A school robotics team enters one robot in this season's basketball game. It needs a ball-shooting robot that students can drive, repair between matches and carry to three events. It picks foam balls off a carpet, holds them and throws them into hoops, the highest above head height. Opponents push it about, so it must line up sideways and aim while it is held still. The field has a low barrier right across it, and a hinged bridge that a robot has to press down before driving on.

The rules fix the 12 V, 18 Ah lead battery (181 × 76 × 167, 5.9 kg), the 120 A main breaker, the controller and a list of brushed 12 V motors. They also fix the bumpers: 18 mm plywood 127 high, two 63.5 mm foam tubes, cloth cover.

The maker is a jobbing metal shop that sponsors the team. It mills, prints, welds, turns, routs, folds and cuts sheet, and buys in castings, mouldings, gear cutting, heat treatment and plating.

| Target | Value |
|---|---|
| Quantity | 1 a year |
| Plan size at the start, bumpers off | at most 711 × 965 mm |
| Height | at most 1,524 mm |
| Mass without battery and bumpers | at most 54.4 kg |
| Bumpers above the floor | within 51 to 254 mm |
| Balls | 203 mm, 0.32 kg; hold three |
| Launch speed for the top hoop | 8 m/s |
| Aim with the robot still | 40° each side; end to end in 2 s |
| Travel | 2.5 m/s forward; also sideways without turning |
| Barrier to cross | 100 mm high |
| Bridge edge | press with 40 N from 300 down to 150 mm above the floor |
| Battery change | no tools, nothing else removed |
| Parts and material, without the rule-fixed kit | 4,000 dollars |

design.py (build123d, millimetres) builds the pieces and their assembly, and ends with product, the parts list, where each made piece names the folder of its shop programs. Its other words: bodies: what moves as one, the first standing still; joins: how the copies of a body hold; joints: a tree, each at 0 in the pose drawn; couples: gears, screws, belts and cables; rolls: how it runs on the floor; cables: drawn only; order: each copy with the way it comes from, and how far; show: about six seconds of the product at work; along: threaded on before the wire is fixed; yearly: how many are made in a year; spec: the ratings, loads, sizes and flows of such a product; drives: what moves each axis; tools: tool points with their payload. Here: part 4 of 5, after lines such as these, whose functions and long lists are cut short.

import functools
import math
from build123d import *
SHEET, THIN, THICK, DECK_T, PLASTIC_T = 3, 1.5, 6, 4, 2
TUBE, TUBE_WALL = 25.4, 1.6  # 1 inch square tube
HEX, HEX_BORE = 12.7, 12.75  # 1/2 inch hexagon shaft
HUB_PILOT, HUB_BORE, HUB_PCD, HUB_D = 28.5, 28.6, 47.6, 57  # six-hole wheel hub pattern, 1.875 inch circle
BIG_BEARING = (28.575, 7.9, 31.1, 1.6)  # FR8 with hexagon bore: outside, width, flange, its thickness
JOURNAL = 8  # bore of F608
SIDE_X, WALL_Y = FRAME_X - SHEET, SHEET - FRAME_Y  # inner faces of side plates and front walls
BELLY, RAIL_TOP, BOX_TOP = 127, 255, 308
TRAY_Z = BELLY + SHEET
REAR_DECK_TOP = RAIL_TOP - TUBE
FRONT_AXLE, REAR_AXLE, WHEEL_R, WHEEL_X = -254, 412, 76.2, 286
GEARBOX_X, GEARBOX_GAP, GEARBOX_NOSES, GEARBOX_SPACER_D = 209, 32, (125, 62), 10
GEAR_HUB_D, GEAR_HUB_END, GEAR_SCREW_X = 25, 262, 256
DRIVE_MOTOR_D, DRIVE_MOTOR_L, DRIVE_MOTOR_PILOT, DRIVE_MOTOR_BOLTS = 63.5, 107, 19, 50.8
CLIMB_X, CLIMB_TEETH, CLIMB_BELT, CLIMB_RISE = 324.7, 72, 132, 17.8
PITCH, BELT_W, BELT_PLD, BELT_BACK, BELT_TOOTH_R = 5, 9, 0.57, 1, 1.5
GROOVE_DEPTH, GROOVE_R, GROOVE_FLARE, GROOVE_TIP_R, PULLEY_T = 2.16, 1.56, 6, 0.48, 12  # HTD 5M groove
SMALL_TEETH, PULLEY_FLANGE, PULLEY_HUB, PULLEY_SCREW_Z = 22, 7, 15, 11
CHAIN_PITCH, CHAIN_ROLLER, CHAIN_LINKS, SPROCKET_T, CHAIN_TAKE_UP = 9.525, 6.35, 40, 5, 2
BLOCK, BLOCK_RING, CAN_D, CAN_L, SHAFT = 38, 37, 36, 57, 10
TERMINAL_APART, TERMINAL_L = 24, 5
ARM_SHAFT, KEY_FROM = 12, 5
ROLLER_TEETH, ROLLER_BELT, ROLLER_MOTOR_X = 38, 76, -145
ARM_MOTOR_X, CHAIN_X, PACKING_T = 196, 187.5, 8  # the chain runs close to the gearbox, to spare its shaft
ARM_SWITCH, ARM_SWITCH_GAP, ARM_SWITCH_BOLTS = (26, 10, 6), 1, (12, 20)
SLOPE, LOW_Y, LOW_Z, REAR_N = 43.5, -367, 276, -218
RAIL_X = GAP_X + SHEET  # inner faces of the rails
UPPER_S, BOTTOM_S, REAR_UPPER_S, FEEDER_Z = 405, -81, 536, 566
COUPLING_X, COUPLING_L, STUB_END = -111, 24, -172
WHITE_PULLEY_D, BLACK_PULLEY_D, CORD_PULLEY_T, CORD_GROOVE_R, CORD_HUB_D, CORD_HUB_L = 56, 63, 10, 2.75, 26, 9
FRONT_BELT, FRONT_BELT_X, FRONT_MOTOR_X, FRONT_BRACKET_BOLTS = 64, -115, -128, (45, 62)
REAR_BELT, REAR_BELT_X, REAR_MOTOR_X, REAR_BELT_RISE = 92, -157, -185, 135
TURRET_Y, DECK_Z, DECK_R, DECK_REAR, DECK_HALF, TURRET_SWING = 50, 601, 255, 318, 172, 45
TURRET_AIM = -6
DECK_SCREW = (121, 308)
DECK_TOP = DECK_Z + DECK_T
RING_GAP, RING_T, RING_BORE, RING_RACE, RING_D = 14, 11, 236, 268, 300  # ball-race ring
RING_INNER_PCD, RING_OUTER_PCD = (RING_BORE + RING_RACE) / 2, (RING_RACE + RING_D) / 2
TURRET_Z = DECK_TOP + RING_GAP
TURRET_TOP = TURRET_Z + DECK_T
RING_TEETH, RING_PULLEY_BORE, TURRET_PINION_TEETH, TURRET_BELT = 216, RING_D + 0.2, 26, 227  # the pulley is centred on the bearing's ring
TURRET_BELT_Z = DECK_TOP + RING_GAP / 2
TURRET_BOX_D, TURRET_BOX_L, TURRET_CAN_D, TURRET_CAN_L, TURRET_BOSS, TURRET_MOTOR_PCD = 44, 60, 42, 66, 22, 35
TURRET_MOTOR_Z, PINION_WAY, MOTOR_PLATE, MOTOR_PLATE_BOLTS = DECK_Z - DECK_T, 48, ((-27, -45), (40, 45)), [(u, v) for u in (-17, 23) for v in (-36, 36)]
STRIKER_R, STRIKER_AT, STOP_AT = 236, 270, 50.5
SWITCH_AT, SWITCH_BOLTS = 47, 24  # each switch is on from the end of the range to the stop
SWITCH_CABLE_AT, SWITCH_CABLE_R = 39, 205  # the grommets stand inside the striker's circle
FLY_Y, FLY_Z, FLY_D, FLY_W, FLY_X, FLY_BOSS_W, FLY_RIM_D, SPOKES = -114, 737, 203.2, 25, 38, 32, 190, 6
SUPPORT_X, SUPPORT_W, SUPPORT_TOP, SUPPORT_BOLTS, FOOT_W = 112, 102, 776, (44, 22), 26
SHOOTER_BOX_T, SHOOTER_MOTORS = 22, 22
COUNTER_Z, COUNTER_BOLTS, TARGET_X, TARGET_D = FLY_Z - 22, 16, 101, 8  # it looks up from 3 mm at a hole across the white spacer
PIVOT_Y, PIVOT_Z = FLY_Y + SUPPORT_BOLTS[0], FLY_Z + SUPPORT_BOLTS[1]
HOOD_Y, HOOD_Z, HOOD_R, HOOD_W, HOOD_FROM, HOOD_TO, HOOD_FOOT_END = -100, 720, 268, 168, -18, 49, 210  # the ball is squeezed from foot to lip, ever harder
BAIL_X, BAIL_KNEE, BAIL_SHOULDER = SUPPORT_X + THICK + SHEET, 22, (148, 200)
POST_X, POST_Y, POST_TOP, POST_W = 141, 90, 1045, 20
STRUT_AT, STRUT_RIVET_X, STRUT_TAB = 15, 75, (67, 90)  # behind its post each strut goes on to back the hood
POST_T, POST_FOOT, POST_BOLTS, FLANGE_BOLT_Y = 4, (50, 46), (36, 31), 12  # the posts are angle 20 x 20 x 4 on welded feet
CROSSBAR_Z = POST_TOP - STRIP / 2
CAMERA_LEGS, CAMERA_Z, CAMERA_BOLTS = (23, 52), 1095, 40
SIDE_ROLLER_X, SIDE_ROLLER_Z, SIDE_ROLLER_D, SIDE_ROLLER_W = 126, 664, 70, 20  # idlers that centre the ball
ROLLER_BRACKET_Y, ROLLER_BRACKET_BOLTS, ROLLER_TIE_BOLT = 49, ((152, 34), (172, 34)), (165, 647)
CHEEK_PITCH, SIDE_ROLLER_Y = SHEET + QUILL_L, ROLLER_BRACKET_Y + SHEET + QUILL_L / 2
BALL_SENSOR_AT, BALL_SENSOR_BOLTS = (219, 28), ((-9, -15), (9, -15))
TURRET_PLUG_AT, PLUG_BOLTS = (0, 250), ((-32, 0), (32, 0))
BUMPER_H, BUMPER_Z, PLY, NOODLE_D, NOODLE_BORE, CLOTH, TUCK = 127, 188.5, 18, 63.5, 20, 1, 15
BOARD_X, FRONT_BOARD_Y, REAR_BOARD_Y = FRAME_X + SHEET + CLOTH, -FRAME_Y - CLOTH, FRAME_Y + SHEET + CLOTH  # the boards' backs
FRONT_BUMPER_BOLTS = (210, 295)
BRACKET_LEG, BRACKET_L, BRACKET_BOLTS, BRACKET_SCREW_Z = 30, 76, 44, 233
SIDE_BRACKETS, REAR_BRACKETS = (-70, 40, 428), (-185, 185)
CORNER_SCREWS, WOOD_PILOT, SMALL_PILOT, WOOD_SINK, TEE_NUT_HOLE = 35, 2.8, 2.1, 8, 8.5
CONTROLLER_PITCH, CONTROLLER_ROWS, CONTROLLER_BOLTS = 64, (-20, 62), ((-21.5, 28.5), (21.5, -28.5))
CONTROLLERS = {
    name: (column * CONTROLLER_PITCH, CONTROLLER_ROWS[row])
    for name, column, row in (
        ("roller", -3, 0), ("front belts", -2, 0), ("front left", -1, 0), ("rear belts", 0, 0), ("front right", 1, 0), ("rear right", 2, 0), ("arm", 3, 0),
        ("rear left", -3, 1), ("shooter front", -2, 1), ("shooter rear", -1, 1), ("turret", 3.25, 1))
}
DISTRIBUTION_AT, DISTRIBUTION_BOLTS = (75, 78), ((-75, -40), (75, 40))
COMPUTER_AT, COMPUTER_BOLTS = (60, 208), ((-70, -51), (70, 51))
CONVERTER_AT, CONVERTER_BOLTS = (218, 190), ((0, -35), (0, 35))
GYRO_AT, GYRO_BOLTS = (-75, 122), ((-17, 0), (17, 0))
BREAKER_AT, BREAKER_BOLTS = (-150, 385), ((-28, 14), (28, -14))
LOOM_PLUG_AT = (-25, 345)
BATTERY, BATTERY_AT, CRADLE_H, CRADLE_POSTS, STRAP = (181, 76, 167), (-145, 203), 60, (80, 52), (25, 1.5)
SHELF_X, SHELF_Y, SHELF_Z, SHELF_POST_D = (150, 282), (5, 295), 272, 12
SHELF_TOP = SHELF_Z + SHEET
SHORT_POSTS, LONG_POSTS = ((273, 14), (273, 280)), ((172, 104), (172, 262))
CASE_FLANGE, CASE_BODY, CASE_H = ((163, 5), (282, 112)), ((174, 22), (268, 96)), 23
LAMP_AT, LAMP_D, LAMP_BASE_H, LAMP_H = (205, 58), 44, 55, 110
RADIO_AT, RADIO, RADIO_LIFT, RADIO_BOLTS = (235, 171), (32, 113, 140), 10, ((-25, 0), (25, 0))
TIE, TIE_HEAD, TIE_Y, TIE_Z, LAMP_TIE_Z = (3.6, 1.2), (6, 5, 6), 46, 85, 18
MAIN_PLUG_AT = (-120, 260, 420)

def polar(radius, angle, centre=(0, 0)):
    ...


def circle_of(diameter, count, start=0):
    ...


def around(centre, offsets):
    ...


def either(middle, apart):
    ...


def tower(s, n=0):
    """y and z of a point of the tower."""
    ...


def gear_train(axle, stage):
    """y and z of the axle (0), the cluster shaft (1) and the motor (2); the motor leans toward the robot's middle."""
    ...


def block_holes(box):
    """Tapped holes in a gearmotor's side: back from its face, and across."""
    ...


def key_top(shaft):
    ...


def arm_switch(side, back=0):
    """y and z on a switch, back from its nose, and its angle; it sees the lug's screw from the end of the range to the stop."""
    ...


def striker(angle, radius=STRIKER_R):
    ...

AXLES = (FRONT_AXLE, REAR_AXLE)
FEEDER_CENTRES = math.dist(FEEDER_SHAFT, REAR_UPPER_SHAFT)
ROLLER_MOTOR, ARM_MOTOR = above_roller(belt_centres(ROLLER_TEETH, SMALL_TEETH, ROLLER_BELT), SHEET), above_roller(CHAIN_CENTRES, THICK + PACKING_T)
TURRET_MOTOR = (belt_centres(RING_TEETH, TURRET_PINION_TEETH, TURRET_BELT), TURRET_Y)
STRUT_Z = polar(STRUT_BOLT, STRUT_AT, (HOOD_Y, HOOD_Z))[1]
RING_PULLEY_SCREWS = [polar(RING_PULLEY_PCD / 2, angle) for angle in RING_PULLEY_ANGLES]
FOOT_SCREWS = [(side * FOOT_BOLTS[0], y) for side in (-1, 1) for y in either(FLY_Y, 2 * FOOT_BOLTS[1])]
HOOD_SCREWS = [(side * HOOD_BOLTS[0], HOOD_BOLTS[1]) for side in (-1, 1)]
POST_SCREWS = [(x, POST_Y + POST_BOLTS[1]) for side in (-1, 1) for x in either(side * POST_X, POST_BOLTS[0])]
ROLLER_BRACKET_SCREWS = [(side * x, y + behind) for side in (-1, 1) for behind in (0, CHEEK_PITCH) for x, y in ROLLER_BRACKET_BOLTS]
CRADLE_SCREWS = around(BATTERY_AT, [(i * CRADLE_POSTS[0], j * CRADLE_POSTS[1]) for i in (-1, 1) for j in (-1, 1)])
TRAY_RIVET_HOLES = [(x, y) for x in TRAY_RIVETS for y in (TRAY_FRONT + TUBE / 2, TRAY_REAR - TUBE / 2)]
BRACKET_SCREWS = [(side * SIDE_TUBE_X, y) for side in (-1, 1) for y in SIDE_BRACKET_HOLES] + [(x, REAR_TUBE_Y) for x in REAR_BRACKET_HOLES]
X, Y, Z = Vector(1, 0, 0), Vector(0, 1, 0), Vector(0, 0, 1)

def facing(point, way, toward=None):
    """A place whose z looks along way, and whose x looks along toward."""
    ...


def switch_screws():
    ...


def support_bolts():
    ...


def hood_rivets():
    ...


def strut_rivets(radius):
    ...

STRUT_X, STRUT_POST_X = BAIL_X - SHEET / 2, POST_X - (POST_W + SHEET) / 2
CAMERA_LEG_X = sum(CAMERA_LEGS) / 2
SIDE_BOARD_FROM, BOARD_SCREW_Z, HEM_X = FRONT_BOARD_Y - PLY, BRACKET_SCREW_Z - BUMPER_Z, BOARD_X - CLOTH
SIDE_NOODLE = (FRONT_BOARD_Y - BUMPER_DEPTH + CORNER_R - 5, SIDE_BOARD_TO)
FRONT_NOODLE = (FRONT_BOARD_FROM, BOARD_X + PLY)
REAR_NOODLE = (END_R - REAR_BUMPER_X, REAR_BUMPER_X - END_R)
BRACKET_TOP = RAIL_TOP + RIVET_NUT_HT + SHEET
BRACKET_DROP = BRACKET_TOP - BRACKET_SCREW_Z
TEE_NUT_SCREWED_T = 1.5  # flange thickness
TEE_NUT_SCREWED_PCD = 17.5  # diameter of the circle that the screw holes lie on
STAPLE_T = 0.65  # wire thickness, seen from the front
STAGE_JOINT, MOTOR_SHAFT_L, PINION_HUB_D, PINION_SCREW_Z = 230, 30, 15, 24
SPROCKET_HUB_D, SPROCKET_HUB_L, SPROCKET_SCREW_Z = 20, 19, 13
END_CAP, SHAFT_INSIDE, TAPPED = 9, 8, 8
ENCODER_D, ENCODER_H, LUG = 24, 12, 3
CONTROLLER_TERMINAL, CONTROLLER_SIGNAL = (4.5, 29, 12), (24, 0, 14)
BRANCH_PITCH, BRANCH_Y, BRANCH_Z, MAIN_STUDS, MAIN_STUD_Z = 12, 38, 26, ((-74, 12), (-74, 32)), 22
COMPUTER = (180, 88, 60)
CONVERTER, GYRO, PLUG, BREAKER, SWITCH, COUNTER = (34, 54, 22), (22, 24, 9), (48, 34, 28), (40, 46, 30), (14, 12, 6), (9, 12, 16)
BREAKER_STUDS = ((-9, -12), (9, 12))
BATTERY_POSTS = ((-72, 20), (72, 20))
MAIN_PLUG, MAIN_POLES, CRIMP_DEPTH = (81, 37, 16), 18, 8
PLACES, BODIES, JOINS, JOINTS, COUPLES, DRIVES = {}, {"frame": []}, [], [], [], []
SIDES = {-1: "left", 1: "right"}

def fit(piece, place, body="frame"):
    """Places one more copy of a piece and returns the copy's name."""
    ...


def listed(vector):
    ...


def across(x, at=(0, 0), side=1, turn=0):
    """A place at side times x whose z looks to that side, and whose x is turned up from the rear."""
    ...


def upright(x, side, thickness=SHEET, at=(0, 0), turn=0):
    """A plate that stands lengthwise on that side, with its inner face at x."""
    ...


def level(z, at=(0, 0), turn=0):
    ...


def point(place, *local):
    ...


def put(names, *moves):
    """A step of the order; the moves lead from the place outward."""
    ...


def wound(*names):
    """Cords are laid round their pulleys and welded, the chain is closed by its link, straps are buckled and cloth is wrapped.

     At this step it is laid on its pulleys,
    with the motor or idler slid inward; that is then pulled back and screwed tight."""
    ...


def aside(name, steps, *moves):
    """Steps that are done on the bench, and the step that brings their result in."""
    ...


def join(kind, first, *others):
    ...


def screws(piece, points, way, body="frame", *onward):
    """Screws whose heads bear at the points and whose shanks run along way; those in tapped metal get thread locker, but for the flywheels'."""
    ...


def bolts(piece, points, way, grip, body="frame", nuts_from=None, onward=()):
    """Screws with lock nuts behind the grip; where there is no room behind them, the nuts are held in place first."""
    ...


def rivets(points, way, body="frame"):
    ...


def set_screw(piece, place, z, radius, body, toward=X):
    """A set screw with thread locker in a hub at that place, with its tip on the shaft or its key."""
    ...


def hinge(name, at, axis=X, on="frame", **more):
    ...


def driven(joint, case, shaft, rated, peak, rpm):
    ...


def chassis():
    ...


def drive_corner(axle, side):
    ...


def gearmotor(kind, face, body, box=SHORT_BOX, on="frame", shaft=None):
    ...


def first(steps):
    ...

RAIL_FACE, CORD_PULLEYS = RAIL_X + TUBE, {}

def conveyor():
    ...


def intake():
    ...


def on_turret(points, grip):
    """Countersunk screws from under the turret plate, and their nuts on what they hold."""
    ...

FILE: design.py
def side_roller(side):
    """An idler between two brackets; its quill and a second one are clamped between them."""
    body, centres = f"{SIDES[side]} side roller", [(side * x, z) for x, z in ((SIDE_ROLLER_X, SIDE_ROLLER_Z), ROLLER_TIE_BOLT)]
    wheel = facing((centres[0][0], SIDE_ROLLER_Y, SIDE_ROLLER_Z), Y)
    hinge(body, wheel.position, Y, "turret")
    axle, spacer = (fit("Quill", facing((x, ROLLER_BRACKET_Y + SHEET, z), Y), "turret") for x, z in centres)
    return [
        put([fit(f"{SIDES[side].title()} roller bracket", Pos(0, behind, 0), "turret") for behind in (0, CHEEK_PITCH)], Z * 20),
        *on_turret([at for at in ROLLER_BRACKET_SCREWS if at[0] * side > 0], SHEET), put(spacer, Z * 40),
        *aside(body, [put(axle), put([fit(piece, wheel, body) for piece in ("Side roller", "Side roller tread")], Y * 30)], Z * 60),
        *bolts("Hexagon bolt M6x45", [(x, ROLLER_BRACKET_Y + SHEET + CHEEK_PITCH, z) for x, z in centres], -Y, SHEET + CHEEK_PITCH, "turret")]


def turret():
    centre = (0, TURRET_Y)
    hinge("turret", (*centre, TURRET_Z), Z, range=list(either(-TURRET_AIM, 2 * TURRET_SWING)))
    hinge("turret motor", (*TURRET_MOTOR, DECK_Z), Z)
    face, on_shaft = level(TURRET_MOTOR_Z, TURRET_MOTOR), level(TURRET_BELT_Z, TURRET_MOTOR)
    motor, pinion = gearmotor("Turret", face, "turret motor", TURRET_BOX_L), fit("Turret pulley", on_shaft, "turret motor")
    steps = [
        put([fit("Turret bearing inner ring", level(DECK_TOP, centre)), fit("Turret bearing outer ring", level(TURRET_Z - RING_T, centre), "turret")], Z * 30),
        screws("Button screw M5x12", [(x, y, DECK_Z) for x, y in around(centre, circle_of(RING_INNER_PCD, 4, 45))], Z),
        *bolts("Button screw M5x12", [(*DECK_SCREW, DECK_Z)], Z, DECK_T),  # it anchors the loom's tie
        put([fit("Grommet", level(DECK_Z, striker(side * SWITCH_CABLE_AT, SWITCH_CABLE_R))) for side in SIDES], Z * 10),
        *bolts("Cap screw M6x16", [(*striker(side * STOP_AT), DECK_Z) for side in SIDES], Z, DECK_T),
        put([fit("Turret switch", level(DECK_TOP, striker(side * SWITCH_AT), STRIKER_AT + side * SWITCH_AT)) for side in SIDES], Z * 10),
        screws("Button screw M3x8", [(x, y, DECK_TOP + LUG) for x, y in switch_screws()], -Z)]

    ring = fit("Ring pulley", level(TURRET_Z - PULLEY_T, centre), "turret")
    bench = [put(fit("Turret plate", level(TURRET_Z), "turret")), *bolts("Cap screw M6x16", [(*striker(0), TURRET_Z)], Z, DECK_T, "turret")]
    fly = (FLY_Y, FLY_Z)
    for side, name in SIDES.items():
        foot, support = fit("Support foot", level(TURRET_TOP, (0, FLY_Y), 90 - 90 * side), "turret"), fit(f"{name.title()} flywheel support", upright(SUPPORT_X, side, THICK, fly), "turret")
        place = across(SUPPORT_X - BIG_BEARING[3], fly, side)
        rings = [fit("Axle bearing outer ring", place, "turret"), fit("Axle bearing inner ring", place, "flywheels")]
        join("weld", support, foot)
        join("press", support, rings[0])
        bench += aside(name + " support", [put(foot), put(support, X * side * 20), put(rings, -X * side * 10)], Z * 20)  # its seat is bored after welding
    bench += on_turret(FOOT_SCREWS, DECK_T)
    counter = across(-SUPPORT_X, (FLY_Y, COUNTER_Z))
    bench += [put(fit("Flywheel counter", counter, "turret"), X * 10), screws("Button screw M3x8", [point(counter, u, 0, LUG) for u in either(0, COUNTER_BOLTS)], -X, "turret")]

    for side, name in SIDES.items():
        foot = fit("Post foot", level(TURRET_TOP, (side * POST_X, POST_Y)), "turret")
        post = fit(f"{name.title()} post", level(0, (side * (POST_X - POST_W / 2), POST_Y), 45 - 45 * side), "turret")
        join("weld", foot, post)
        bench += side_roller(side) + aside(name + " post", [put(foot), put(post, Z * 10)], Y * 10, Z * 80)
    bench += [
        *on_turret(POST_SCREWS, DECK_T),
        put([fit(piece, level(TURRET_TOP, BALL_SENSOR_AT), "turret") for piece in ("Ball sensor bracket", "Ball sensor")], Z * 20), *on_turret(around(BALL_SENSOR_AT, BALL_SENSOR_BOLTS), LUG),
        put(fit("Loom plug", level(TURRET_TOP, TURRET_PLUG_AT), "turret"), Z * 20), *on_turret(around(TURRET_PLUG_AT, PLUG_BOLTS), LUG),
        put(fit("Hood", across(0), "turret"), Z * 20), *on_turret(HOOD_SCREWS, THIN),
        put(ring, -Z * 10), screws("Button screw M4x12", [(x, y, TURRET_TOP) for x, y in around(centre, RING_PULLEY_SCREWS)], -Z, "turret")]
    out = Vector(0, *polar(1, STRUT_AT))
    for side, name in SIDES.items():
        bench += [
            put(fit(f"{name.title()} strut", facing((0, HOOD_Y, HOOD_Z), X.cross(out), X), "turret"), X.cross(out) * 320),
            *bolts("Button screw M5x16", [(side * (STRUT_POST_X - SHEET / 2), POST_Y + FLANGE_BOLT_Y, STRUT_Z)], X * side, POST_T + SHEET, "turret")]
    bench.append(rivets([(x, y, z) for y, z, x in strut_rivets(HOOD_R - 0.05)], out, "turret"))
    lip, pivot = Vector(0, *polar(1, HOOD_TO)), (PIVOT_Y, PIVOT_Z)
    bench += [
        put(fit("Bail", facing((0, *pivot), X.cross(lip), X), "turret"), Z * 60),
        rivets([(x, y, z) for y, z, x in hood_rivets()], lip, "turret"),
        *bolts("Button screw M5x20", [(-SUPPORT_X, *pivot)], -X, THICK + 2 * SHEET, "turret"), screws("Button screw M5x20", [(SUPPORT_X, *pivot)], X, "turret"),
        put(fit("Wing nut M5", across(BAIL_X + SHEET, pivot, turn=-50), "turret"), X * 15)]
    outside = across(-SUPPORT_X - THICK, fly)
    shooter = [fit("Shooter gearbox", outside, "turret"), fit("Shooter gearbox output", outside, "flywheels")]
    shooter += [fit("Shooter motor", outside * Pos(u, 0, -SHOOTER_BOX_T) * Rot(0, 0, 90), "turret") for u in (-SHOOTER_MOTORS, SHOOTER_MOTORS)]
    bench += [put(shooter, -X * 20), screws("Button screw M5x16", [(-SUPPORT_X, *at) for at in around(fly, support_bolts()[:3])], -X, "turret", X * 25, -Y * 150)]
    bench += aside("crossbar", [
        put(fit("Crossbar", facing((0, POST_Y, CROSSBAR_Z), -Y, X), "turret")), put(fit("Camera mount", facing((0, POST_Y + SHEET, 0), -Y, X), "turret"), Y * 10),
        screws("Button screw M3x6", [(side * CAMERA_LEG_X, POST_Y + SHEET, CROSSBAR_Z) for side in SIDES], -Y, "turret"),
        put(fit("Camera", Pos(0, POST_Y, CAMERA_Z), "turret"), -Y * 10),
        screws("Button screw M4x10", [(x, POST_Y + SHEET, CAMERA_Z) for x in either(0, CAMERA_BOLTS)], -Y, "turret")], -Y * 20)
    bench += bolts("Button screw M5x16", [(side * POST_X, POST_Y - SHEET, CROSSBAR_Z) for side in SIDES], Y, POST_T + SHEET, "turret")
    heads = [(x, y, TURRET_TOP) for x, y in around(centre, circle_of(RING_OUTER_PCD, 4, 45))]
    steps += [*aside("turret", bench, Z * 40), screws("Button screw M5x12", heads[:2], -Z, "turret", Y * 150), screws("Button screw M5x12", heads[2:], -Z, "turret")]
    belt = fit("Turret belt", level(TURRET_BELT_Z, centre))
    COUPLES.append({"follows": "turret motor", "drive": "turret", "between": [pinion, ring], "belt": belt})
    steps += [
        *aside("turret drive", [
            put(motor), put(fit("Turret motor plate", face), Z * 25), screws("Sunk screw M4x10", [point(face, x, y, DECK_T) for x, y in circle_of(TURRET_MOTOR_PCD, 4, 45)], -Z),
            put(pinion, Z * 20), set_screw("Set screw M4x10", on_shaft, 0, key_top(SHAFT), "turret motor")], -Z * 25, X * 100),
        wound(belt), screws("Button screw M4x8", [point(face, x, y, 0) for x, y in MOTOR_PLATE_BOLTS], Z)]
    driven("turret", motor[0], motor[2], 10, 40, 9.7)  # the peak is at the 5 A that its controller is limited to

    on_shaft = across(0, fly)
    hinge("flywheels", on_shaft.position, on="turret")
    rotor = [put(fit("Flywheel hub", on_shaft, "flywheels"))]
    for side in SIDES:
        place = across(FLY_X, fly, side)
        seats = [place * Pos(x, y, FLY_BOSS_W / 2) for x, y in circle_of(HUB_PCD, 6)]
        rotor += [
            put([fit(piece, place, "flywheels") for piece in ("Flywheel", "Flywheel tread")], X * side * 15), put([fit("Washer M5", seat, "flywheels") for seat in seats], X * side * 5),
            screws("Cap screw M5x45", [point(seat, 0, 0, 1) for seat in seats], -X * side, "flywheels"),  # dry nylon patch, 0.8 N m; no thread locker, which cracks polycarbonate
            put(fit("Flywheel spacer", across(0, fly, side), "flywheels"), X * side * 30)]
    driven("flywheels", *shooter[:2], 0.5, 4.4, 3860)
    return [
        *steps, *aside("flywheels", rotor, -Y * 170),
        put(fit("Flywheel shaft", on_shaft, "flywheels"), X * 265), set_screw("Set screw M5x20", on_shaft, 0, HEX / 2, "flywheels", Y)]


def screwed_down(piece, at, z, holes):
    return [put(fit(piece, level(z, at)), Z * 120), *bolts("Button screw M4x12", [(x, y, z + LUG) for x, y in around(at, holes)], -Z, LUG + SHEET)]


def posts_under(piece, places, z):
    return [put([fit(piece, level(z, at)) for at in places], Z * 30), screws("Button screw M5x12", [(x, y, z - SHEET) for x, y in places], Z)]


def electrics():
    steps = [
        put(fit("Belly tray", level(BELLY)), -Z * 150), rivets([(x, y, BELLY) for x, y in TRAY_RIVET_HOLES], Z),
        put([fit("Speed controller", level(TRAY_Z, at)) for at in CONTROLLERS.values()], Z * 120),
        *bolts("Button screw M4x12", [(x, y, TRAY_Z + LUG) for at in CONTROLLERS.values() for x, y in around(at, CONTROLLER_BOLTS)], -Z, LUG + SHEET)]
    for piece, at, holes in (("Distribution board", DISTRIBUTION_AT, DISTRIBUTION_BOLTS), ("Computer", COMPUTER_AT, COMPUTER_BOLTS), ("Converter", CONVERTER_AT, CONVERTER_BOLTS), ("Gyro", GYRO_AT, GYRO_BOLTS)):
        steps += screwed_down(piece, at, TRAY_Z, holes)
    breaker = screwed_down("Main breaker", BREAKER_AT, REAR_DECK_TOP, BREAKER_BOLTS)
    breaker[0]["put"].append(fit("Main breaker button", level(REAR_DECK_TOP, BREAKER_AT)))
    steps += [
        *breaker, *screwed_down("Loom plug", LOOM_PLUG_AT, REAR_DECK_TOP, PLUG_BOLTS),
        *posts_under("Cradle post", CRADLE_SCREWS, TRAY_Z), put(fit("Battery cradle", level(TRAY_Z + CRADLE_H)), X * 10, Z * 100),
        screws("Button screw M5x12", [(x, y, TRAY_Z + CRADLE_H + SHEET) for x, y in CRADLE_SCREWS], -Z),
        *posts_under("Long shelf post", LONG_POSTS, TRAY_Z), *posts_under("Short shelf post", SHORT_POSTS, REAR_DECK_TOP)]
    shelf, stand, lamp = fit("Shelf", level(SHELF_Z)), level(SHELF_TOP, RADIO_AT), level(SHELF_TOP + CASE_H, LAMP_AT)
    radio = [fit(piece, stand) for piece in ("Radio", "Radio stand", "Radio sockets")]
    ties = [
        fit("Short cable tie", level(SHELF_TOP + RADIO_LIFT + TIE_Z, RADIO_AT)),
        fit("Long cable tie", facing((RADIO_AT[0], RADIO_AT[1] + TIE_Y, SHELF_Z + (SHEET + RADIO_LIFT + RADIO[2]) / 2), -Y, X))]
    for tie in ties:
        join("tie", tie, radio[0])
    signal, lamp_tie = [fit(piece, lamp) for piece in ("Signal lamp", "Signal lamp dome")], fit("Lamp cable tie", lamp * Pos(0, 0, LAMP_TIE_Z))
    join("tie", lamp_tie, signal[0])
    return [
        *steps, *aside("shelf", [put(shelf), put(radio, Z * 20), *bolts("Button screw M4x12", [(x, y, SHELF_TOP + LUG) for x, y in around(RADIO_AT, RADIO_BOLTS)], -Z, LUG + SHEET)], Z * 60),
        put(fit("Breakout case", level(SHELF_TOP)), Z * 40),
        screws("Button screw M5x16", [(x, y, SHELF_TOP + LUG) for x, y in (SHORT_POSTS[0], LONG_POSTS[0])], -Z), screws("Button screw M5x12", [(x, y, SHELF_TOP) for x, y in (SHORT_POSTS[1], LONG_POSTS[1])], -Z),
        put(signal, Z * 20), *[wound(tie) for tie in (lamp_tie, *reversed(ties))]]


def battery():
    """It is changed from the left, over the bumper, with nothing else taken off."""
    cells, strap = fit("Battery", level(TRAY_Z, BATTERY_AT)), fit("Battery strap", across(BATTERY_AT[0], (BATTERY_AT[1], BELLY + (BATTERY[2] + SHEET) / 2)))
    join("tie", strap, cells)
    hinge("main plug", MAIN_PLUG_AT, slack=True)  # no hinge: it hangs on the battery's four stiff cables and sways with them
    return [put(cells, Z * 140, -X * 400), wound(strap), put(fit("Main plug", level(MAIN_PLUG_AT[2], MAIN_PLUG_AT[:2]), "main plug"), Y * 100)]


STAPLE_ROW, SIDE_STAPLES, FRONT_STAPLES, REAR_STAPLES = (BUMPER_H - TUCK) / 2, (-420, -320, -220, -130, -15, 100, 180, 270, 370), (170, 245, 320), (-370, -260, -110, 0, 110, 260, 370)


def staples(board, places):
    """Two rows in the hems, driven flush with the cloth."""
    return put([fit("Staple", board * facing((u, side * STAPLE_ROW, STAPLE_T - CLOTH), -Z, X)) for u in places for side in SIDES], board.position - point(board, 0, 0, 10))


def padded_board(kind, place, span, *moves):
    """A board, and the two noodles that are taped to it."""
    board = fit(f"{kind} board", place)
    foam = [fit(f"{kind} noodle", place * facing((span[0], side * NOODLE_D / 2, PLY + NOODLE_D / 2), X)) for side in SIDES]
    join("glue", board, *foam)  # adhesive tape round board and foam
    return put(board, *moves), [put(noodle, point(place, 0, 0, 20) - place.position) for noodle in foam]


def hangers(heels, inward):
    """Angle brackets on a board's back, and their wood screws."""
    places = [facing(heel, inward.cross(-Z), inward) for heel in heels]
    return [put([fit("Bumper bracket", place) for place in places], inward * 10), screws("Wood screw 4x16", [point(place, SHEET, BRACKET_DROP, z) for place in places for z in either(0, BRACKET_BOLTS)], -inward)]


def one_by_one(step):
    return [step | {"put": [name]} for name in step["put"]]


def bumpers():
    """They come off with nothing to hold from below: sixteen bolts in rivet nuts, and four in tee nuts."""
    steps = [put([fit("Rivet nut", level(RAIL_TOP, at)) for at in BRACKET_SCREWS], Z * 20)]
    for side, name in SIDES.items():
        long, short = facing((side * BOARD_X, 0, BUMPER_Z), X * side, Y), facing((0, FRONT_BOARD_Y, BUMPER_Z), -Y, X * side)
        (front, front_foam), (flank, flank_foam) = padded_board("Front", short, FRONT_NOODLE), padded_board("Side", long, SIDE_NOODLE, X * side * 20)
        tee_nuts = [fit("Tee nut", short * Pos(x, 0, PLY)) for x in FRONT_BUMPER_BOLTS]
        heads = [point(short, x + u, v, PLY + TEE_NUT_SCREWED_T + 0.3) for x in FRONT_BUMPER_BOLTS for u, v in circle_of(TEE_NUT_SCREWED_PCD, 3)]
        shims = [fit("Shim ring", short * Pos(x, 0, -CLOTH)) for x in FRONT_BUMPER_BOLTS]  # as thick as the hems
        cover = fit("Corner bumper cover", facing((0, 0, BUMPER_Z), Z * side, X * side))
        hems = [[fit(piece, board * Pos(0, v * STAPLE_ROW, -CLOTH)) for v in SIDES] for piece, board in (("Side hem", long), ("Front hem", short))]
        join("glue", first([front]), *shims)
        join("sew", cover, *hems[0], *hems[1])  # sewn before the cloth goes on; the hems are only folded down at their step
        steps += aside(name + " bumper", [
            front, put(tee_nuts, -Y * 15), screws("Wood screw 3x12", heads, Y), put(shims, Y * 10), flank,
            screws("Wood screw 4x40", [point(long, SIDE_BOARD_FROM + PLY / 2, v, PLY) for v in (-CORNER_SCREWS, CORNER_SCREWS)], -X * side),
            *front_foam, *flank_foam, wound(cover), put(hems[0], -X * side * 10), put(hems[1], Y * 10), staples(long, SIDE_STAPLES), staples(short, FRONT_STAPLES),
            *hangers([(side * HEM_X, y, BRACKET_TOP) for y in SIDE_BRACKETS], -X * side)], X * side * 220)
        steps += one_by_one(screws("Hexagon bolt M6x25", [(side * x, WALL_Y, BUMPER_Z) for x in FRONT_BUMPER_BOLTS], -Y))
    rear = facing((0, REAR_BOARD_Y, BUMPER_Z), Y, X)
    board, foam = padded_board("Rear", rear, REAR_NOODLE)
    steps += aside("rear bumper", [
        board, *foam, wound(fit("Rear bumper cover", rear)), staples(rear, REAR_STAPLES),
        *hangers([(x, REAR_BOARD_Y - CLOTH, BRACKET_TOP) for x in REAR_BRACKETS], -Y)], Y * 60)
    return [*steps, screws("Hexagon bolt M6x20", [(x, y, BRACKET_TOP) for x, y in BRACKET_SCREWS], -Z)]


ORDER = chassis() + [step for axle in AXLES for side in SIDES for step in drive_corner(axle, side)] + electrics() + conveyor() + intake() + turret() + bumpers() + battery()


# ---------------------------------------------------------------- wiring
MAINS, HEAVY, LIGHT, FINE, SIGNAL, NETWORK, SIX_CORE, MULTICORE, LOOM = 7.5, 3.8, 3, 1.6, 3, 5, 4, 10, 22  # outside diameters: 13, 3.3, 2.1 and 0.5 mm2; signal, network, six-core and 37-way cable; corrugated loom
RED_WIRE, BLACK_WIRE, GREY_WIRE = "#c22a1a plastic", "black rubber", "#b9b9b0 plastic"


def cable(d, finish, *corners, body="frame", ends_on=None):
    """A cable in straight runs, with a bend at each corner."""
    points = [Vector(corner) for corner in corners]
    stops = [(points[0], points[1] - points[0])]
    for k in range(1, len(points) - 1):
        back, on = points[k] - points[k - 1], points[k + 1] - points[k]
        leg = min(7 * d * math.tan(math.radians(back.get_angle(on)) / 2), back.length * (0.9 if k == 1 else 0.48), on.length * (0.9 if k == len(points) - 2 else 0.48))
        stops += [(points[k] - back.normalized() * leg, back), (points[k] + on.normalized() * leg, on)][: 1 + (leg > 0.01)]
    stops = [(body, *stop) for stop in stops] + [(ends_on or body, points[-1], points[-1] - points[-2])]
    return {"d": d, "finish": finish, "through": [[on, listed(at), listed(way.normalized())] for on, at, way in stops]}


def leads(d, start, end, *corners, body="frame"):
    """A red and a black lead; each end is the terminals' middle, the first run from them, and half their distance."""
    pair = []
    for side, finish in ((1, RED_WIRE), (-1, BLACK_WIRE)):
        first_end, last_end = ([Vector(at) + half * side, Vector(at) + half * side + run] for at, run, half in (start, end))
        pair.append(cable(d, finish, *first_end, *[Vector(corner) + Vector(1, 1, 1) * (0.4 * d * side) for corner in corners], *reversed(last_end), body=body))
    return pair


def controller_terminals(name, end, height):
    x, y = CONTROLLERS[name]
    half, reach, top = CONTROLLER_TERMINAL
    return (x, y + end * reach, TRAY_Z + top), Z * (height - TRAY_Z - top), X * half


def motor_terminals(piece, copy=0, length=CAN_L, run=16):
    place = PLACES[piece][copy]
    at = point(place, 0, 0, -length - TERMINAL_L)
    return at, point(place, 0, 0, -run) - place.position, point(place, 0, TERMINAL_APART / 2, 0) - place.position


def drive_motor_terminals(axle, side):
    return (side * (GEARBOX_X - DRIVE_MOTOR_L + 3), *gear_train(axle, 2)), -X * side * 32, Z * 16


def loom_socket(x, z=14):
    """On the front of the plug at the loom's lower end."""
    return Vector(LOOM_PLUG_AT[0] + x, LOOM_PLUG_AT[1] - PLUG[1] / 2, REAR_DECK_TOP + z)


def turret_socket(x, y, rise=20):
    """On top of the plug at the loom's upper end."""
    return (TURRET_PLUG_AT[0] + x, TURRET_PLUG_AT[1] + y, TURRET_TOP + PLUG[2]), Z * rise, X * 2


def branch(column, row, height):
    """A pair of terminals on the distribution board."""
    return (DISTRIBUTION_AT[0] + column * BRANCH_PITCH, DISTRIBUTION_AT[1] + row * BRANCH_Y, TRAY_Z + BRANCH_Z), Z * (height - TRAY_Z - BRANCH_Z), X * 2.5


LOOM_LOOP = (((36, 392, 342), Vector(1, 0.3, 0.3)), ((90, 402, 440), Z), ((28, 436, 540), Vector(-1, 0, 0.9)))  # behind the tower: it gives the turret its swing
LOOM_HEAD = Vector(TURRET_PLUG_AT[0], TURRET_PLUG_AT[1] + PLUG[1] / 2, TURRET_TOP + 15)


def loom_stops(stops, aside=(0, 0, 0)):
    return [["frame", listed(Vector(at) + aside), listed(way.normalized())] for at, way in stops]


def loom():
    through = loom_stops((((*LOOM_PLUG_AT, REAR_DECK_TOP + PLUG[2]), Z), *LOOM_LOOP))
    return {"d": LOOM, "finish": "#1e1e1e plastic", "through": through + [["turret", listed(LOOM_HEAD), listed(-Y)]]}


def loom_slit(k):
    """Where pair k of the shooter's motor leads enters the loom's slit sleeve."""
    at, way = LOOM_LOOP[0]
    return Vector(at) + Y * 6 * (k - 1), way.normalized() * -70, Y * 1.5


def through_loom(pair, k, motor, *corners):
    """Carries that pair on through the sleeve, out over the turret's plug and by the corners to its motor."""
    start = (LOOM_HEAD + Vector(6 * (k - 1), 30, 3), Vector(0, -40, 30), X * 1.5)
    for lead, rest, side in zip(pair, leads(LIGHT, start, motor, *corners, body="turret"), (1, -1)):
        lead["through"] += loom_stops(LOOM_LOOP[1:], Y * (6 * (k - 1) + 1.5 * side)) + rest["through"]
    return pair


def on_to_shooter(pair, k):
    corners = (-30, 235 - 9 * k, 672), (-130, 228 - 9 * k, 680), (-212 + 9 * k, 130, 678), (-216 + 9 * k, -18, 648), (-166, FLY_Y + 36 + 22 * k, 640), (-211, FLY_Y - 19 + 44 * k, 672)
    return through_loom(pair, k, motor_terminals("Shooter motor", k), *corners)

def power_cables():
    (minus, plus), (x, y, z), reach = around(BATTERY_AT, BATTERY_POSTS), MAIN_PLUG_AT, MAIN_PLUG[0] / 2 - CRIMP_DEPTH
    post, stud, board = TRAY_Z + BATTERY[2] + 11, REAR_DECK_TOP + BREAKER[2] + 10, TRAY_Z + MAIN_STUD_Z
    breaker, mains, (near, far) = around(BREAKER_AT, BREAKER_STUDS), around(DISTRIBUTION_AT, MAIN_STUDS), either(y, MAIN_POLES)
    cables = [
        cable(MAINS, BLACK_WIRE, (*minus, post), (*minus, post + 45), (x - reach - 83, near, z), (x - reach, near, z), ends_on="main plug"),
        cable(MAINS, BLACK_WIRE, (*mains[1], board), (*mains[1], 230), (mains[1][0], 200, 300), (x + reach + 118, near, z), (x + reach, near, z), ends_on="main plug"),
        cable(MAINS, RED_WIRE, (*plus, post), (*plus, post + 35), (x - reach - 53, far + 8, post + 40), (x - reach - 53, far, z), (x - reach, far, z), ends_on="main plug"),
        cable(MAINS, RED_WIRE, (*breaker[0], stud), (*breaker[0], stud + 45), (x + reach + 38, 350, 350), (x + reach + 63, far, z), (x + reach, far, z), ends_on="main plug"),
        cable(MAINS, RED_WIRE, (*breaker[1], stud), (*breaker[1], stud + 40), (-20, 290, 290), (-12, 150, 262), (*mains[0], 225), (*mains[0], board))]
    motors = {  # gauge, the controller's motor end, the height that the leads rise to, the motor's terminals, corners
        "front left": (HEAVY, -1, 180, drive_motor_terminals(FRONT_AXLE, -1), (-72, -120, 178)),
        "front right": (HEAVY, -1, 180, drive_motor_terminals(FRONT_AXLE, 1), (72, -120, 178)),
        "rear left": (HEAVY, 1, 212, drive_motor_terminals(REAR_AXLE, -1), (-38, 122, 212), (-38, 300, 208)),
        "rear right": (HEAVY, 1, 214, drive_motor_terminals(REAR_AXLE, 1), (24, 150, 214), (24, 300, 208)),
        "roller": (LIGHT, -1, 245, motor_terminals("Roller motor"), (-282, -200, 258), (-282, -430, 268)),
        "front belts": (LIGHT, -1, 195, motor_terminals("Belt motor"), (-215, -100, 205), (-225, -200, 255), (-263, -310, 295)),
        "rear belts": (LIGHT, -1, 186, motor_terminals("Belt motor", 1), (-222, -74, 190), (-228, -160, 242), (-315, -330, 242)),
        "arm": (LIGHT, -1, 245, motor_terminals("Arm motor", run=14), (310, -200, 262), (320, -370, 272), (328, -415, 328)),
        "turret": (LIGHT, -1, 215, motor_terminals("Turret motor", length=TURRET_CAN_L, run=40), (192, -22, 235), (180, -15, 305), (176, 14, 380)),
        "shooter front": (LIGHT, 1, 224, loom_slit(0), (-28, 128, 226), (-44, 270, 250), (-54, 335, 290)),
        "shooter rear": (LIGHT, 1, 232, loom_slit(1), (-10, 134, 234), (-36, 270, 256), (-47, 335, 296))}
    for k, name in enumerate(sorted(motors, key=CONTROLLERS.get)):
        d, end, height, motor, *corners = motors[name]
        cables += leads(d, branch(k - 5, -1, 184 + 2 * k), controller_terminals(name, -end, 184 + 2 * k))
        pair = leads(d, controller_terminals(name, end, height), motor, *corners)
        cables += on_to_shooter(pair, int(name.endswith("rear"))) if name.startswith("shooter") else pair
    cables += leads(FINE, turret_socket(4, 6), ((0, POST_Y, CAMERA_Z - 12), Y * 12, X * 1.5), (84, 177, 680), (POST_X - 10, 122, 700), (POST_X - 10, 122, 985), (112, 118, 990), (85, 100, 995), (52, 101, 1025), (0, 103, CROSSBAR_Z + 14), body="turret")
    converter = TRAY_Z + CONVERTER[2]
    cables += leads(LIGHT, branch(0, 1, 218), ((COMPUTER_AT[0] - 60, COMPUTER_AT[1] - 25, TRAY_Z + COMPUTER[2]), Z * 30, X * 2.5))
    cables += leads(LIGHT, branch(5, 1, 188), ((CONVERTER_AT[0], CONVERTER_AT[1] - 18, converter), Z * 36, X * 4))
    cables += leads(LIGHT, branch(4, 1, 240), ((CASE_BODY[0][0], CASE_BODY[1][1] - 8, SHELF_TOP + 18), -X * 40, Y * 2))
    return cables


def to_breakout(k, *corners):
    """A signal cable from the corners to socket k on the breakout's left side."""
    y, z = CASE_BODY[0][1] + 7 + 5 * (k % 11), SHELF_TOP + 10 + 7 * (k // 11)
    return cable(SIGNAL, (GREY_WIRE, BLACK_WIRE)[k % 2], *corners, (136 - 8 * (k // 11), y, 238), (136 - 8 * (k // 11), y, z), (CASE_BODY[0][0], y, z))


def turret_switch_cable(side):
    """From the switch's side, low under the striker's way, and down through its grommet."""
    hole = striker(side * SWITCH_CABLE_AT, SWITCH_CABLE_R)
    return [(*striker(side * (SWITCH_AT - 1.5)), DECK_TOP + 4), (*striker(side * (SWITCH_AT - 5), STRIKER_R - 10), DECK_TOP + 3), (*hole, DECK_TOP + 13), (*hole, DECK_Z - 20)]


def signal_cables():
    cables = []
    for k, (x, y) in enumerate(sorted(CONTROLLERS.values(), key=lambda at: at[::-1])):
        socket = (x + CONTROLLER_SIGNAL[0], y)
        cables.append(to_breakout(k, (*socket, TRAY_Z + CONTROLLER_SIGNAL[2]), (*socket, 208)))
    for k, side in enumerate(SIDES):
        x = side * (GEARBOX_X - ENCODER_H / 2)  # straight up the gearbox plate, inside its outline
        front, rear = ([(x, axle, z) for z in (WHEEL_R + ENCODER_D / 2, 200)] for axle in AXLES)
        cables.append(to_breakout(11 + k, *front, (side * 188, -108, 200), (side * 150, -30, 212)))
        cables.append(to_breakout(19 + k, *rear, (8 + 30 * k, 300, 214), (8 + 30 * k, 140, 224)))
        tail = [(x, *arm_switch(side, ARM_SWITCH[0] - 2)[0]) for x in (RAIL_X + ARM_SWITCH[2], 176)]
        cables.append(to_breakout(14 + 3 * k, *tail, *[(178, -380, 150)] * (side < 0), (180 + 4 * k, -300, 215), (180 + 4 * k, -75, 206), (150, -24, 220)))
    left, right = (turret_switch_cable(side) for side in SIDES)
    rail = [(x, *tower(s, REAR_N - 16)) for x, s in ((7 - RAIL_X, 690), (-RAIL_X - TUBE / 2, 640), (-RAIL_X - TUBE / 2, 300))]
    cables.append(to_breakout(15, *left, *[(7 - RAIL_X, y, DECK_Z - 9) for y in (-70, 275)], *rail, (-120, 70, 250)))
    cables.append(cable(SIGNAL, BLACK_WIRE, *right, *[(RAIL_FACE + 7, y, DECK_Z - 12) for y in (-90, 100)], (182, 104, 420), (192, 88, 340), (192, 88, SHELF_TOP + CASE_H)))
    arm, turret_box = (ARM_MOTOR_X + 30, ARM_MOTOR[0] + BLOCK / 2 - 0.5, ARM_MOTOR[1]), (TURRET_MOTOR[0], TURRET_Y + TURRET_BOX_D / 2, TURRET_MOTOR_Z - TURRET_BOX_L + 4)
    case_top, computer_top, radio = SHELF_TOP + CASE_H, TRAY_Z + COMPUTER[2], RADIO_AT[1] - RADIO[1] / 2 + 0.5
    module, socket = (COMPUTER_AT[0] + 60, COMPUTER_AT[1], computer_top + 12), (198, CASE_BODY[1][1], SHELF_TOP + 13)
    camera, sensor = (0, POST_Y, CAMERA_Z), (BALL_SENSOR_AT[0] - 5, BALL_SENSOR_AT[1] + 20, TURRET_TOP + 16)
    return cables + [
        to_breakout(13, arm, Vector(arm) + Y * 50, (215, -200, 262), (186, -75, 200), (150, -20, 216)),
        cable(MULTICORE, GREY_WIRE, module, (*module[:2], socket[2]), (socket[0], module[1], socket[2]), socket),
        to_breakout(18, loom_socket(8), loom_socket(8) - Y * 120) | {"d": SIX_CORE},
        cable(SIGNAL, BLACK_WIRE, turret_box, Vector(turret_box) + Y * 22, (188, 100, 420), (184, 88, 340), (184, 88, case_top)),
        cable(SIGNAL, GREY_WIRE, (*GYRO_AT, TRAY_Z + GYRO[2]), (*GYRO_AT, 222), (COMPUTER_AT[0], 180, 228), (COMPUTER_AT[0], 180, computer_top + 12)),
        cable(NETWORK, GREY_WIRE, (COMPUTER_AT[0] - 45, COMPUTER_AT[1], computer_top), (COMPUTER_AT[0] - 45, COMPUTER_AT[1], 255), (120, 120, 315), (178, 104, 322), (RADIO_AT[0], radio - 26, 345), (RADIO_AT[0], radio, 345)),
        cable(NETWORK, GREY_WIRE, (COMPUTER_AT[0] - 45, COMPUTER_AT[1] + 20, computer_top), (COMPUTER_AT[0] - 45, COMPUTER_AT[1] + 20, 250), loom_socket(16, 21) - Y * 50, loom_socket(16, 21)),
        cable(SIGNAL, BLACK_WIRE, (CONVERTER_AT[0], CONVERTER_AT[1] + 18, TRAY_Z + CONVERTER[2]), (CONVERTER_AT[0], CONVERTER_AT[1] + 18, 235), (138, 190, 250), (138, 140, 310), (200, 108, 330), (RADIO_AT[0], radio - 20, 395), (RADIO_AT[0], radio, 395)),
        cable(SIGNAL, BLACK_WIRE, (CONVERTER_AT[0] - 10, CONVERTER_AT[1] + 18, TRAY_Z + CONVERTER[2]), (CONVERTER_AT[0] - 10, CONVERTER_AT[1] + 18, 222), loom_socket(17, 8) - Y * 50, loom_socket(17, 8)),
        cable(NETWORK, BLACK_WIRE, turret_socket(14, -8)[0], Vector(turret_socket(14, -8)[0]) + Z * 25, (82, 178, 690), (POST_X - 6, 115, 715), (POST_X - 6, 115, CROSSBAR_Z), (0, 123, CROSSBAR_Z + 8), Vector(camera) + Y * 26, camera, body="turret"),
        cable(SIGNAL, BLACK_WIRE, turret_socket(16, 6)[0], Vector(turret_socket(16, 6)[0]) + Z * 18, (105, 205, 630), (176, 126, 630), (sensor[0], sensor[1] + 22, sensor[2]), sensor, body="turret"),
        cable(SIGNAL, BLACK_WIRE, turret_socket(-16, 6)[0], Vector(turret_socket(-16, 6)[0]) + Z * 18, (-140, 232, 636), (-222, 130, 636), (-222, -10, 636), (-150, -30, 640), (-SUPPORT_X + 8, -56, 648), (-SUPPORT_X + 8, FLY_Y + 36, COUNTER_Z), (-SUPPORT_X + 8, FLY_Y + COUNTER[0] / 2, COUNTER_Z), body="turret")]


AIM_TURN = Rot(0, 0, TURRET_AIM)
AIM = Pos(0, TURRET_Y) * AIM_TURN * Pos(0, -TURRET_Y)


def aimed(vector, by=AIM_TURN):
    return listed(point(by, *vector))


def aim_steps(steps, names):
    for step in steps:
        if "group" in step:
            aim_steps(step["steps"], names)
            if first(step["steps"]) in names:
                names.add("@" + step["group"])
        elif step["put"][0] in names and "from" in step:
            step["from"] = aimed(step["from"])
        elif step["put"][0] in names and "path" in step:
            step["path"] = [aimed(move) for move in step["path"]]


def aim_turret(cables):
    joints = [joint for joint in JOINTS if joint["on"] == "turret"]
    names = {name for body in ["turret", *[joint["moves"] for joint in joints]] for name in BODIES[body]}
    for piece, _, number in (name.rpartition("-") for name in names):
        PLACES[piece][int(number) - 1] = AIM * PLACES[piece][int(number) - 1]
    for joint in joints:
        joint |= {"at": aimed(joint["at"], AIM), "axis": aimed(joint["axis"])}
    for stop in (stop for one in cables for stop in one["through"] if stop[0] == "turret"):
        stop[1:] = aimed(stop[1], AIM), aimed(stop[2])
    aim_steps(ORDER, names)


CABLES = power_cables() + signal_cables() + [loom()]
aim_turret(CABLES)


# ---------------------------------------------------------------- the parts list
SHEET_ALLOY, BAR_ALLOY, TUBE_ALLOY, ACETAL = "aluminium 5052-H32", "aluminium 6061-T6", "aluminium 6063-T6", "acetal (POM)"
BARE, BLACK, WHITE, RED, MOTOR_GREY, CLOTH_BLUE = "aluminium", "black plastic", "white plastic", "#a8201c plastic", "#8d928f paint", "#15235e fabric"
COARSE = {3: 0.5, 4: 0.7, 5: 0.8, 6: 1, 8: 1.25}
STANDARDS = {"Button screw": "ISO7380", "Cap screw": "ISO4762", "Sunk screw": "ISO10642", "Set screw": "ISO4026", "Wood screw": "WOOD", "Hexagon bolt": "ISO4017", "Lock nut": "ISO10511", "Washer": "ISO7089", "E-clip": "DIN6799", "Insert": "INSERT", "Dowel": "ISO2338"}
STANDARD_FINISHES = {"Set screw": "blackened steel", "E-clip": "blackened steel", "Insert": "brass", "Dowel": "steel"}


def made(folder, material, finish):
    return {"folder": folder, "material": material, "finish": finish}


def bought(name, material, finish, grams, *threads):
    return {"bought": name, "material": material, "finish": finish, "grams": grams} | ({"threads": list(threads)} if threads else {})


def tapped(d, start, run, pitch=None):
    return {"male": False, "d": d, "pitch": pitch or COARSE[d], "from": listed(start), "to": listed(Vector(start) + run)}


def over_key(z, radius):
    """The thread of a set screw that bears on the key of a 10 mm shaft."""
    return tapped(4, (key_top(SHAFT), 0, z), X * (radius - key_top(SHAFT)))


def side_threads(box):
    return [tapped(4, (BLOCK / 2, v, -back), -X * TAPPED) for back, v in block_holes(box)]


def toothed_belt(teeth):
    return bought(f"timing belt round-tooth 5 mm, 9 wide, endless, {teeth * PITCH} long, {teeth} teeth", "rubber", "black rubber", round(0.18 * teeth)) | {"flexible": True}


def round_belt(pulley, apart):
    slack = (2 * apart + math.pi * (WHITE_PULLEY_D + pulley) / 2) / 1.07  # fitted with 7 % of stretch
    return bought(f"round drive belt 5 mm, cut to {round(slack, -1):.0f} and welded endless", "polyurethane", "#e8481c plastic", round(slack / 42))


PIECES = {
    "Side plate": made("side_plate", SHEET_ALLOY, BARE),
    "Middle plate": made("middle_plate", SHEET_ALLOY, BARE),
    "Left inner plate": made("left_inner_plate", SHEET_ALLOY, BARE),
    "Right inner plate": made("right_inner_plate", SHEET_ALLOY, BARE),
    "Left front wall": made("left_front_wall", SHEET_ALLOY, BARE),
    "Right front wall": made("right_front_wall", SHEET_ALLOY, BARE),
    "Rear deck": made("rear_deck", SHEET_ALLOY, BARE),
    "Belly tray": made("belly_tray", SHEET_ALLOY, BARE),
    "Motor shelf": made("motor_shelf", SHEET_ALLOY, BARE),
    "Front gearbox plate": made("front_gearbox_plate", SHEET_ALLOY, BARE),
    "Rear gearbox plate": made("rear_gearbox_plate", SHEET_ALLOY, BARE),
    "Bearing retainer": made("bearing_retainer", SHEET_ALLOY, BARE),
    "Roller motor bracket": made("roller_motor_bracket", SHEET_ALLOY, BARE),
    "Arm motor bracket": made("arm_motor_bracket", SHEET_ALLOY, BARE),
    "Stop lug": made("stop_lug", SHEET_ALLOY, BARE),
    "Front motor bracket": made("front_motor_bracket", SHEET_ALLOY, BARE),
    "Tip washer": made("tip_washer", SHEET_ALLOY, BARE),
    "Deck": made("deck", SHEET_ALLOY, BARE),
    "Turret motor plate": made("turret_motor_plate", SHEET_ALLOY, BARE),
    "Side panel": made("side_panel", SHEET_ALLOY, BARE),
    "Stay": made("stay", SHEET_ALLOY, BARE),
    "Turret plate": made("turret_plate", SHEET_ALLOY, BARE),
    "Left flywheel support": made("left_flywheel_support", SHEET_ALLOY, BARE),
    "Right flywheel support": made("right_flywheel_support", SHEET_ALLOY, BARE),
    "Support foot": made("support_foot", SHEET_ALLOY, BARE),
    "Post foot": made("post_foot", SHEET_ALLOY, BARE),
    "Left strut": made("left_strut", SHEET_ALLOY, BARE),
    "Right strut": made("right_strut", SHEET_ALLOY, BARE),
    "Crossbar": made("crossbar", SHEET_ALLOY, BARE),
    "Left roller bracket": made("left_roller_bracket", SHEET_ALLOY, BARE),
    "Right roller bracket": made("right_roller_bracket", SHEET_ALLOY, BARE),
    "Battery cradle": made("battery_cradle", SHEET_ALLOY, BARE),
    "Bail": made("bail", "structural steel S355", "zinc steel"),
    "Quill": made("quill", "steel C45", "grey steel"),
    "Roller axle": made("roller_axle", "alloy steel 42CrMo4", "grey steel"),
    "Hood": made("hood", SHEET_ALLOY, BARE),
    "Axle carrier": made("axle_carrier", SHEET_ALLOY, "#a39a7c paint"),
    "Cross tube": made("cross_tube", TUBE_ALLOY, BARE),
    "Side tube": made("side_tube", TUBE_ALLOY, BARE),
    "Rear tube": made("rear_tube", TUBE_ALLOY, BARE),
    "Arm tube": made("arm_tube", TUBE_ALLOY, BARE),
    "Front rail": made("front_rail", TUBE_ALLOY, BARE),
    "Rear rail": made("rear_rail", TUBE_ALLOY, BARE),
    "Top bar": made("top_bar", TUBE_ALLOY, BARE),
    "Bumper bracket": made("bumper_bracket", TUBE_ALLOY, BARE),
    "Left post": made("left_post", TUBE_ALLOY, BARE),
    "Right post": made("right_post", TUBE_ALLOY, BARE),
    "Gearbox spacer": made("gearbox_spacer", BAR_ALLOY, BARE),
    "Wheel hub": made("wheel_hub", BAR_ALLOY, BARE),
    "Climb pulley": made("climb_pulley", BAR_ALLOY, BARE),
    "Idler axle": made("idler_axle", "steel C45", "grey steel"),
    "Roller core": made("roller_core", BAR_ALLOY, BARE),
    "Roller pulley": made("roller_pulley", BAR_ALLOY, BARE),
    "Axle shim": made("axle_shim", BAR_ALLOY, BARE),
    "Axle spacer": made("axle_spacer", BAR_ALLOY, BARE),
    "Bearing spacer": made("bearing_spacer", BAR_ALLOY, BARE),
    "Arm hub": made("arm_hub", BAR_ALLOY, BARE),
    "Arm motor packing": made("arm_motor_packing", BAR_ALLOY, BARE),
    "Flywheel hub": made("flywheel_hub", BAR_ALLOY, BARE),
    "Cradle post": made("cradle_post", BAR_ALLOY, BARE),
    "Wheel axle": made("wheel_axle", "steel C45", "grey steel"),
    "Cluster shaft": made("cluster_shaft", "steel C45", "grey steel"),
    "Tip axle": made("tip_axle", "steel C45", "grey steel"),
    "Flywheel shaft": made("flywheel_shaft", "steel C45", "grey steel"),
    "Cord shaft": made("cord_shaft", "steel C45", "grey steel"),
    "Lower shaft": made("lower_shaft", "steel C45", "grey steel"),
    "Bottom shaft": made("bottom_shaft", "steel C45", "grey steel"),
    "Stub shaft": made("stub_shaft", "steel C45", "grey steel"),
    "Small crush sleeve": made("small_crush_sleeve", "mild steel S235", "steel"),
    "Arm sprocket": made("arm_sprocket", "steel C45", "steel"),
    "Roller foam": made("roller_foam", "foam", "#3f7fc0 plastic"),
    "White cord pulley": made("white_cord_pulley", ACETAL, WHITE),
    "Black cord pulley": made("black_cord_pulley", ACETAL, BLACK),
    "Standoff": made("standoff", ACETAL, WHITE),
    "Pipe plug": made("pipe_plug", "PVC", WHITE),
    "Cross pipe": made("cross_pipe", "PVC", WHITE),
    "Flywheel spacer": made("flywheel_spacer", "PVC", WHITE),
    "Camera mount": made("camera_mount", ACETAL, WHITE),
    "Ring pulley": made("ring_pulley", ACETAL, BLACK),
    "Hub keeper": made("hub_keeper", ACETAL, BLACK),
    "Long shelf post": made("long_shelf_post", BAR_ALLOY, "black paint"),
    "Short shelf post": made("short_shelf_post", BAR_ALLOY, "black paint"),
    "Shelf": made("shelf", "ABS", BLACK),
    "Ball guide": made("ball_guide", "PC", "clear"),
    "Guide wing": made("guide_wing", "PP", "#17407c plastic"),
    "Side board": made("side_board", "plywood", "birch"),
    "Side noodle": made("side_noodle", "foam", "#3f7fc0 plastic"),
    "Front board": made("front_board", "plywood", "birch"),
    "Front noodle": made("front_noodle", "foam", "#3f7fc0 plastic"),
    "Rear board": made("rear_board", "plywood", "birch"),
    "Rear noodle": made("rear_noodle", "foam", "#3f7fc0 plastic"),
    "Corner bumper cover": made("corner_bumper_cover", "fabric", CLOTH_BLUE),
    "Side hem": made("side_hem", "fabric", CLOTH_BLUE),
    "Front hem": made("front_hem", "fabric", CLOTH_BLUE),
    "Rear bumper cover": made("rear_bumper_cover", "fabric", CLOTH_BLUE),
    "Arm motor saddle": made("arm_motor_saddle", SHEET_ALLOY, BARE),
    "Axle bearing outer ring": bought("flanged ball bearing FR8ZZ, 1/2 inch hexagon bore", "steel", "steel", 14),
    "Axle bearing inner ring": bought("flanged ball bearing FR8ZZ, 1/2 inch hexagon bore", "steel", "steel", 8),
    "Gearbox bearing outer ring": bought("flanged ball bearing F608ZZ", "steel", "steel", 8),
    "Gearbox bearing inner ring": bought("flanged ball bearing F608ZZ", "steel", "steel", 5),
    "Roller bearing outer ring": {"bought": "BEARING 6902"},
    "Roller bearing inner ring": {"bought": "BEARING 6902"},
    "Arm bush": bought("wrapped composite bush 15 x 17 x 15", "steel", "grey steel", 5),
    "Flange bearing": bought("two-bolt polymer flange bearing EFOM-10, self-aligning, bore 10, holes 36 apart", "PA6-GF30", BLACK, 9),
    "Flange bearing insert": bought("two-bolt polymer flange bearing EFOM-10, self-aligning, bore 10, holes 36 apart", "acetal (POM)", "dark grey plastic", 2),
    "Turret bearing inner ring": bought("ball-race turntable bearing 300 x 236, aluminium", "aluminium", "aluminium", 360, *[tapped(5, (x, y, 0), Z * RING_T) for x, y in circle_of(RING_INNER_PCD, 4, 45)]),
    "Turret bearing outer ring": bought("ball-race turntable bearing 300 x 236, aluminium", "aluminium", "aluminium", 420, *[tapped(5, (x, y, 0), Z * RING_T) for x, y in circle_of(RING_OUTER_PCD, 4, 45)]),
    "Left-hand mecanum wheel": bought("mecanum wheel 152, left hand", "steel", "zinc steel", 430),
    "Left-hand mecanum rollers": bought("mecanum wheel 152, left hand", "polyurethane", "#33322f plastic", 170),
    "Right-hand mecanum wheel": bought("mecanum wheel 152, right hand", "steel", "zinc steel", 430),
    "Right-hand mecanum rollers": bought("mecanum wheel 152, right hand", "polyurethane", "#33322f plastic", 170),
    "Omni wheel": bought("double omni wheel 51, bore 8", "PA6", BLACK, 28),
    "Omni rollers": bought("double omni wheel 51, bore 8", "polyurethane", RED, 14),
    "Flywheel": bought("six-spoke wheel 203 x 25 with urethane tread", "PC", BLACK, 280),
    "Flywheel tread": bought("six-spoke wheel 203 x 25 with urethane tread", "polyurethane", "#6d6c64 plastic", 115),
    "Side roller": bought("idler wheel 70 x 20, urethane tread, plain bore 12", "PA6", BLACK, 32),
    "Side roller tread": bought("idler wheel 70 x 20, urethane tread, plain bore 12", "polyurethane", "#1c4a38 plastic", 38),
    "Output gear": bought("spur gear 20 DP, 50 teeth, hub, 1/2 inch hexagon bore, hardened", "steel", "blackened steel", 270, tapped(5, (0, HEX_BORE / 2, GEAR_SCREW_X), Y * (GEAR_HUB_D - HEX_BORE) / 2)),
    "Cluster gear": bought("spur gear 20 DP, 50 teeth, 3/8 inch hexagon bore, hardened", "steel", "blackened steel", 220),
    "Cluster pinion": bought("spur gear 20 DP, 14 teeth, 3/8 inch hexagon bore, hardened", "steel", "blackened steel", 18),
    "Motor pinion": bought("spur gear 20 DP, 14 teeth, hub, bore 8 with keyway and set screw, hardened", "steel", "blackened steel", 25, tapped(4, (-JOURNAL / 2, 0, PINION_SCREW_Z), -X * (PINION_HUB_D - JOURNAL) / 2)),
    "Belt pulley": bought("timing pulley HTD 5M, 22 teeth, 9 mm belt, bore 10 with keyway", "aluminium", "aluminium", 42, over_key(PULLEY_SCREW_Z, 12)),
    "Yellow belt pulley": bought("timing pulley HTD 5M, 22 teeth, 9 mm belt, bore 10 with keyway, yellow zinc", "steel", "brass", 115, over_key(PULLEY_SCREW_Z, 12)),
    "Idler pulley": bought("idler pulley HTD 5M, 22 teeth, with sintered bush, bore 10", "aluminium", "aluminium", 46),
    "Turret pulley": bought("timing pulley HTD 5M, 26 teeth, 9 mm belt, bore 10 with keyway", "aluminium", "aluminium", 42, over_key(0, 19)),
    "Climb belt": toothed_belt(CLIMB_BELT),
    "Roller belt": toothed_belt(ROLLER_BELT),
    "Front drive belt": toothed_belt(FRONT_BELT),
    "Rear drive belt": toothed_belt(REAR_BELT),
    "Turret belt": toothed_belt(TURRET_BELT),
    "Front cord": round_belt(BLACK_PULLEY_D, UPPER_S),
    "Rear cord": round_belt(WHITE_PULLEY_D, REAR_UPPER_S - BOTTOM_S),
    "Feeder cord": round_belt(WHITE_PULLEY_D, FEEDER_CENTRES),
    "Chain": bought(f"roller chain 06B-1, simplex, {CHAIN_LINKS} pitches", "steel", "grey steel", 156),
    "Motor sprocket": bought("sprocket 06B-1, 10 teeth, bore 12 with keyway, hardened", "steel", "blackened steel", 45, tapped(4, (-ARM_SHAFT / 2, 0, SPROCKET_SCREW_Z), -X * (SPROCKET_HUB_D - ARM_SHAFT) / 2)),
    "Shaft coupling": bought("rigid shaft coupling 10 x 20 x 24 with keyway", "steel", "steel", 42, *[over_key(z, 10) for z in either(0, COUPLING_L / 2)]),
    "Drive motor": bought("brushed DC motor 2.5 inch, 12 V, 337 W, 5300 rpm, 8 mm keyed shaft", "steel", "black paint", 1200, *[tapped(5, (x, 0, 0), -Z * TAPPED) for x in either(0, DRIVE_MOTOR_BOLTS)]),
    "Drive motor cap": bought("brushed DC motor 2.5 inch, 12 V, 337 W, 5300 rpm, 8 mm keyed shaft", "aluminium", "aluminium", 60),
    "Drive motor shaft": bought("brushed DC motor 2.5 inch, 12 V, 337 W, 5300 rpm, 8 mm keyed shaft", "steel", "steel", 12),
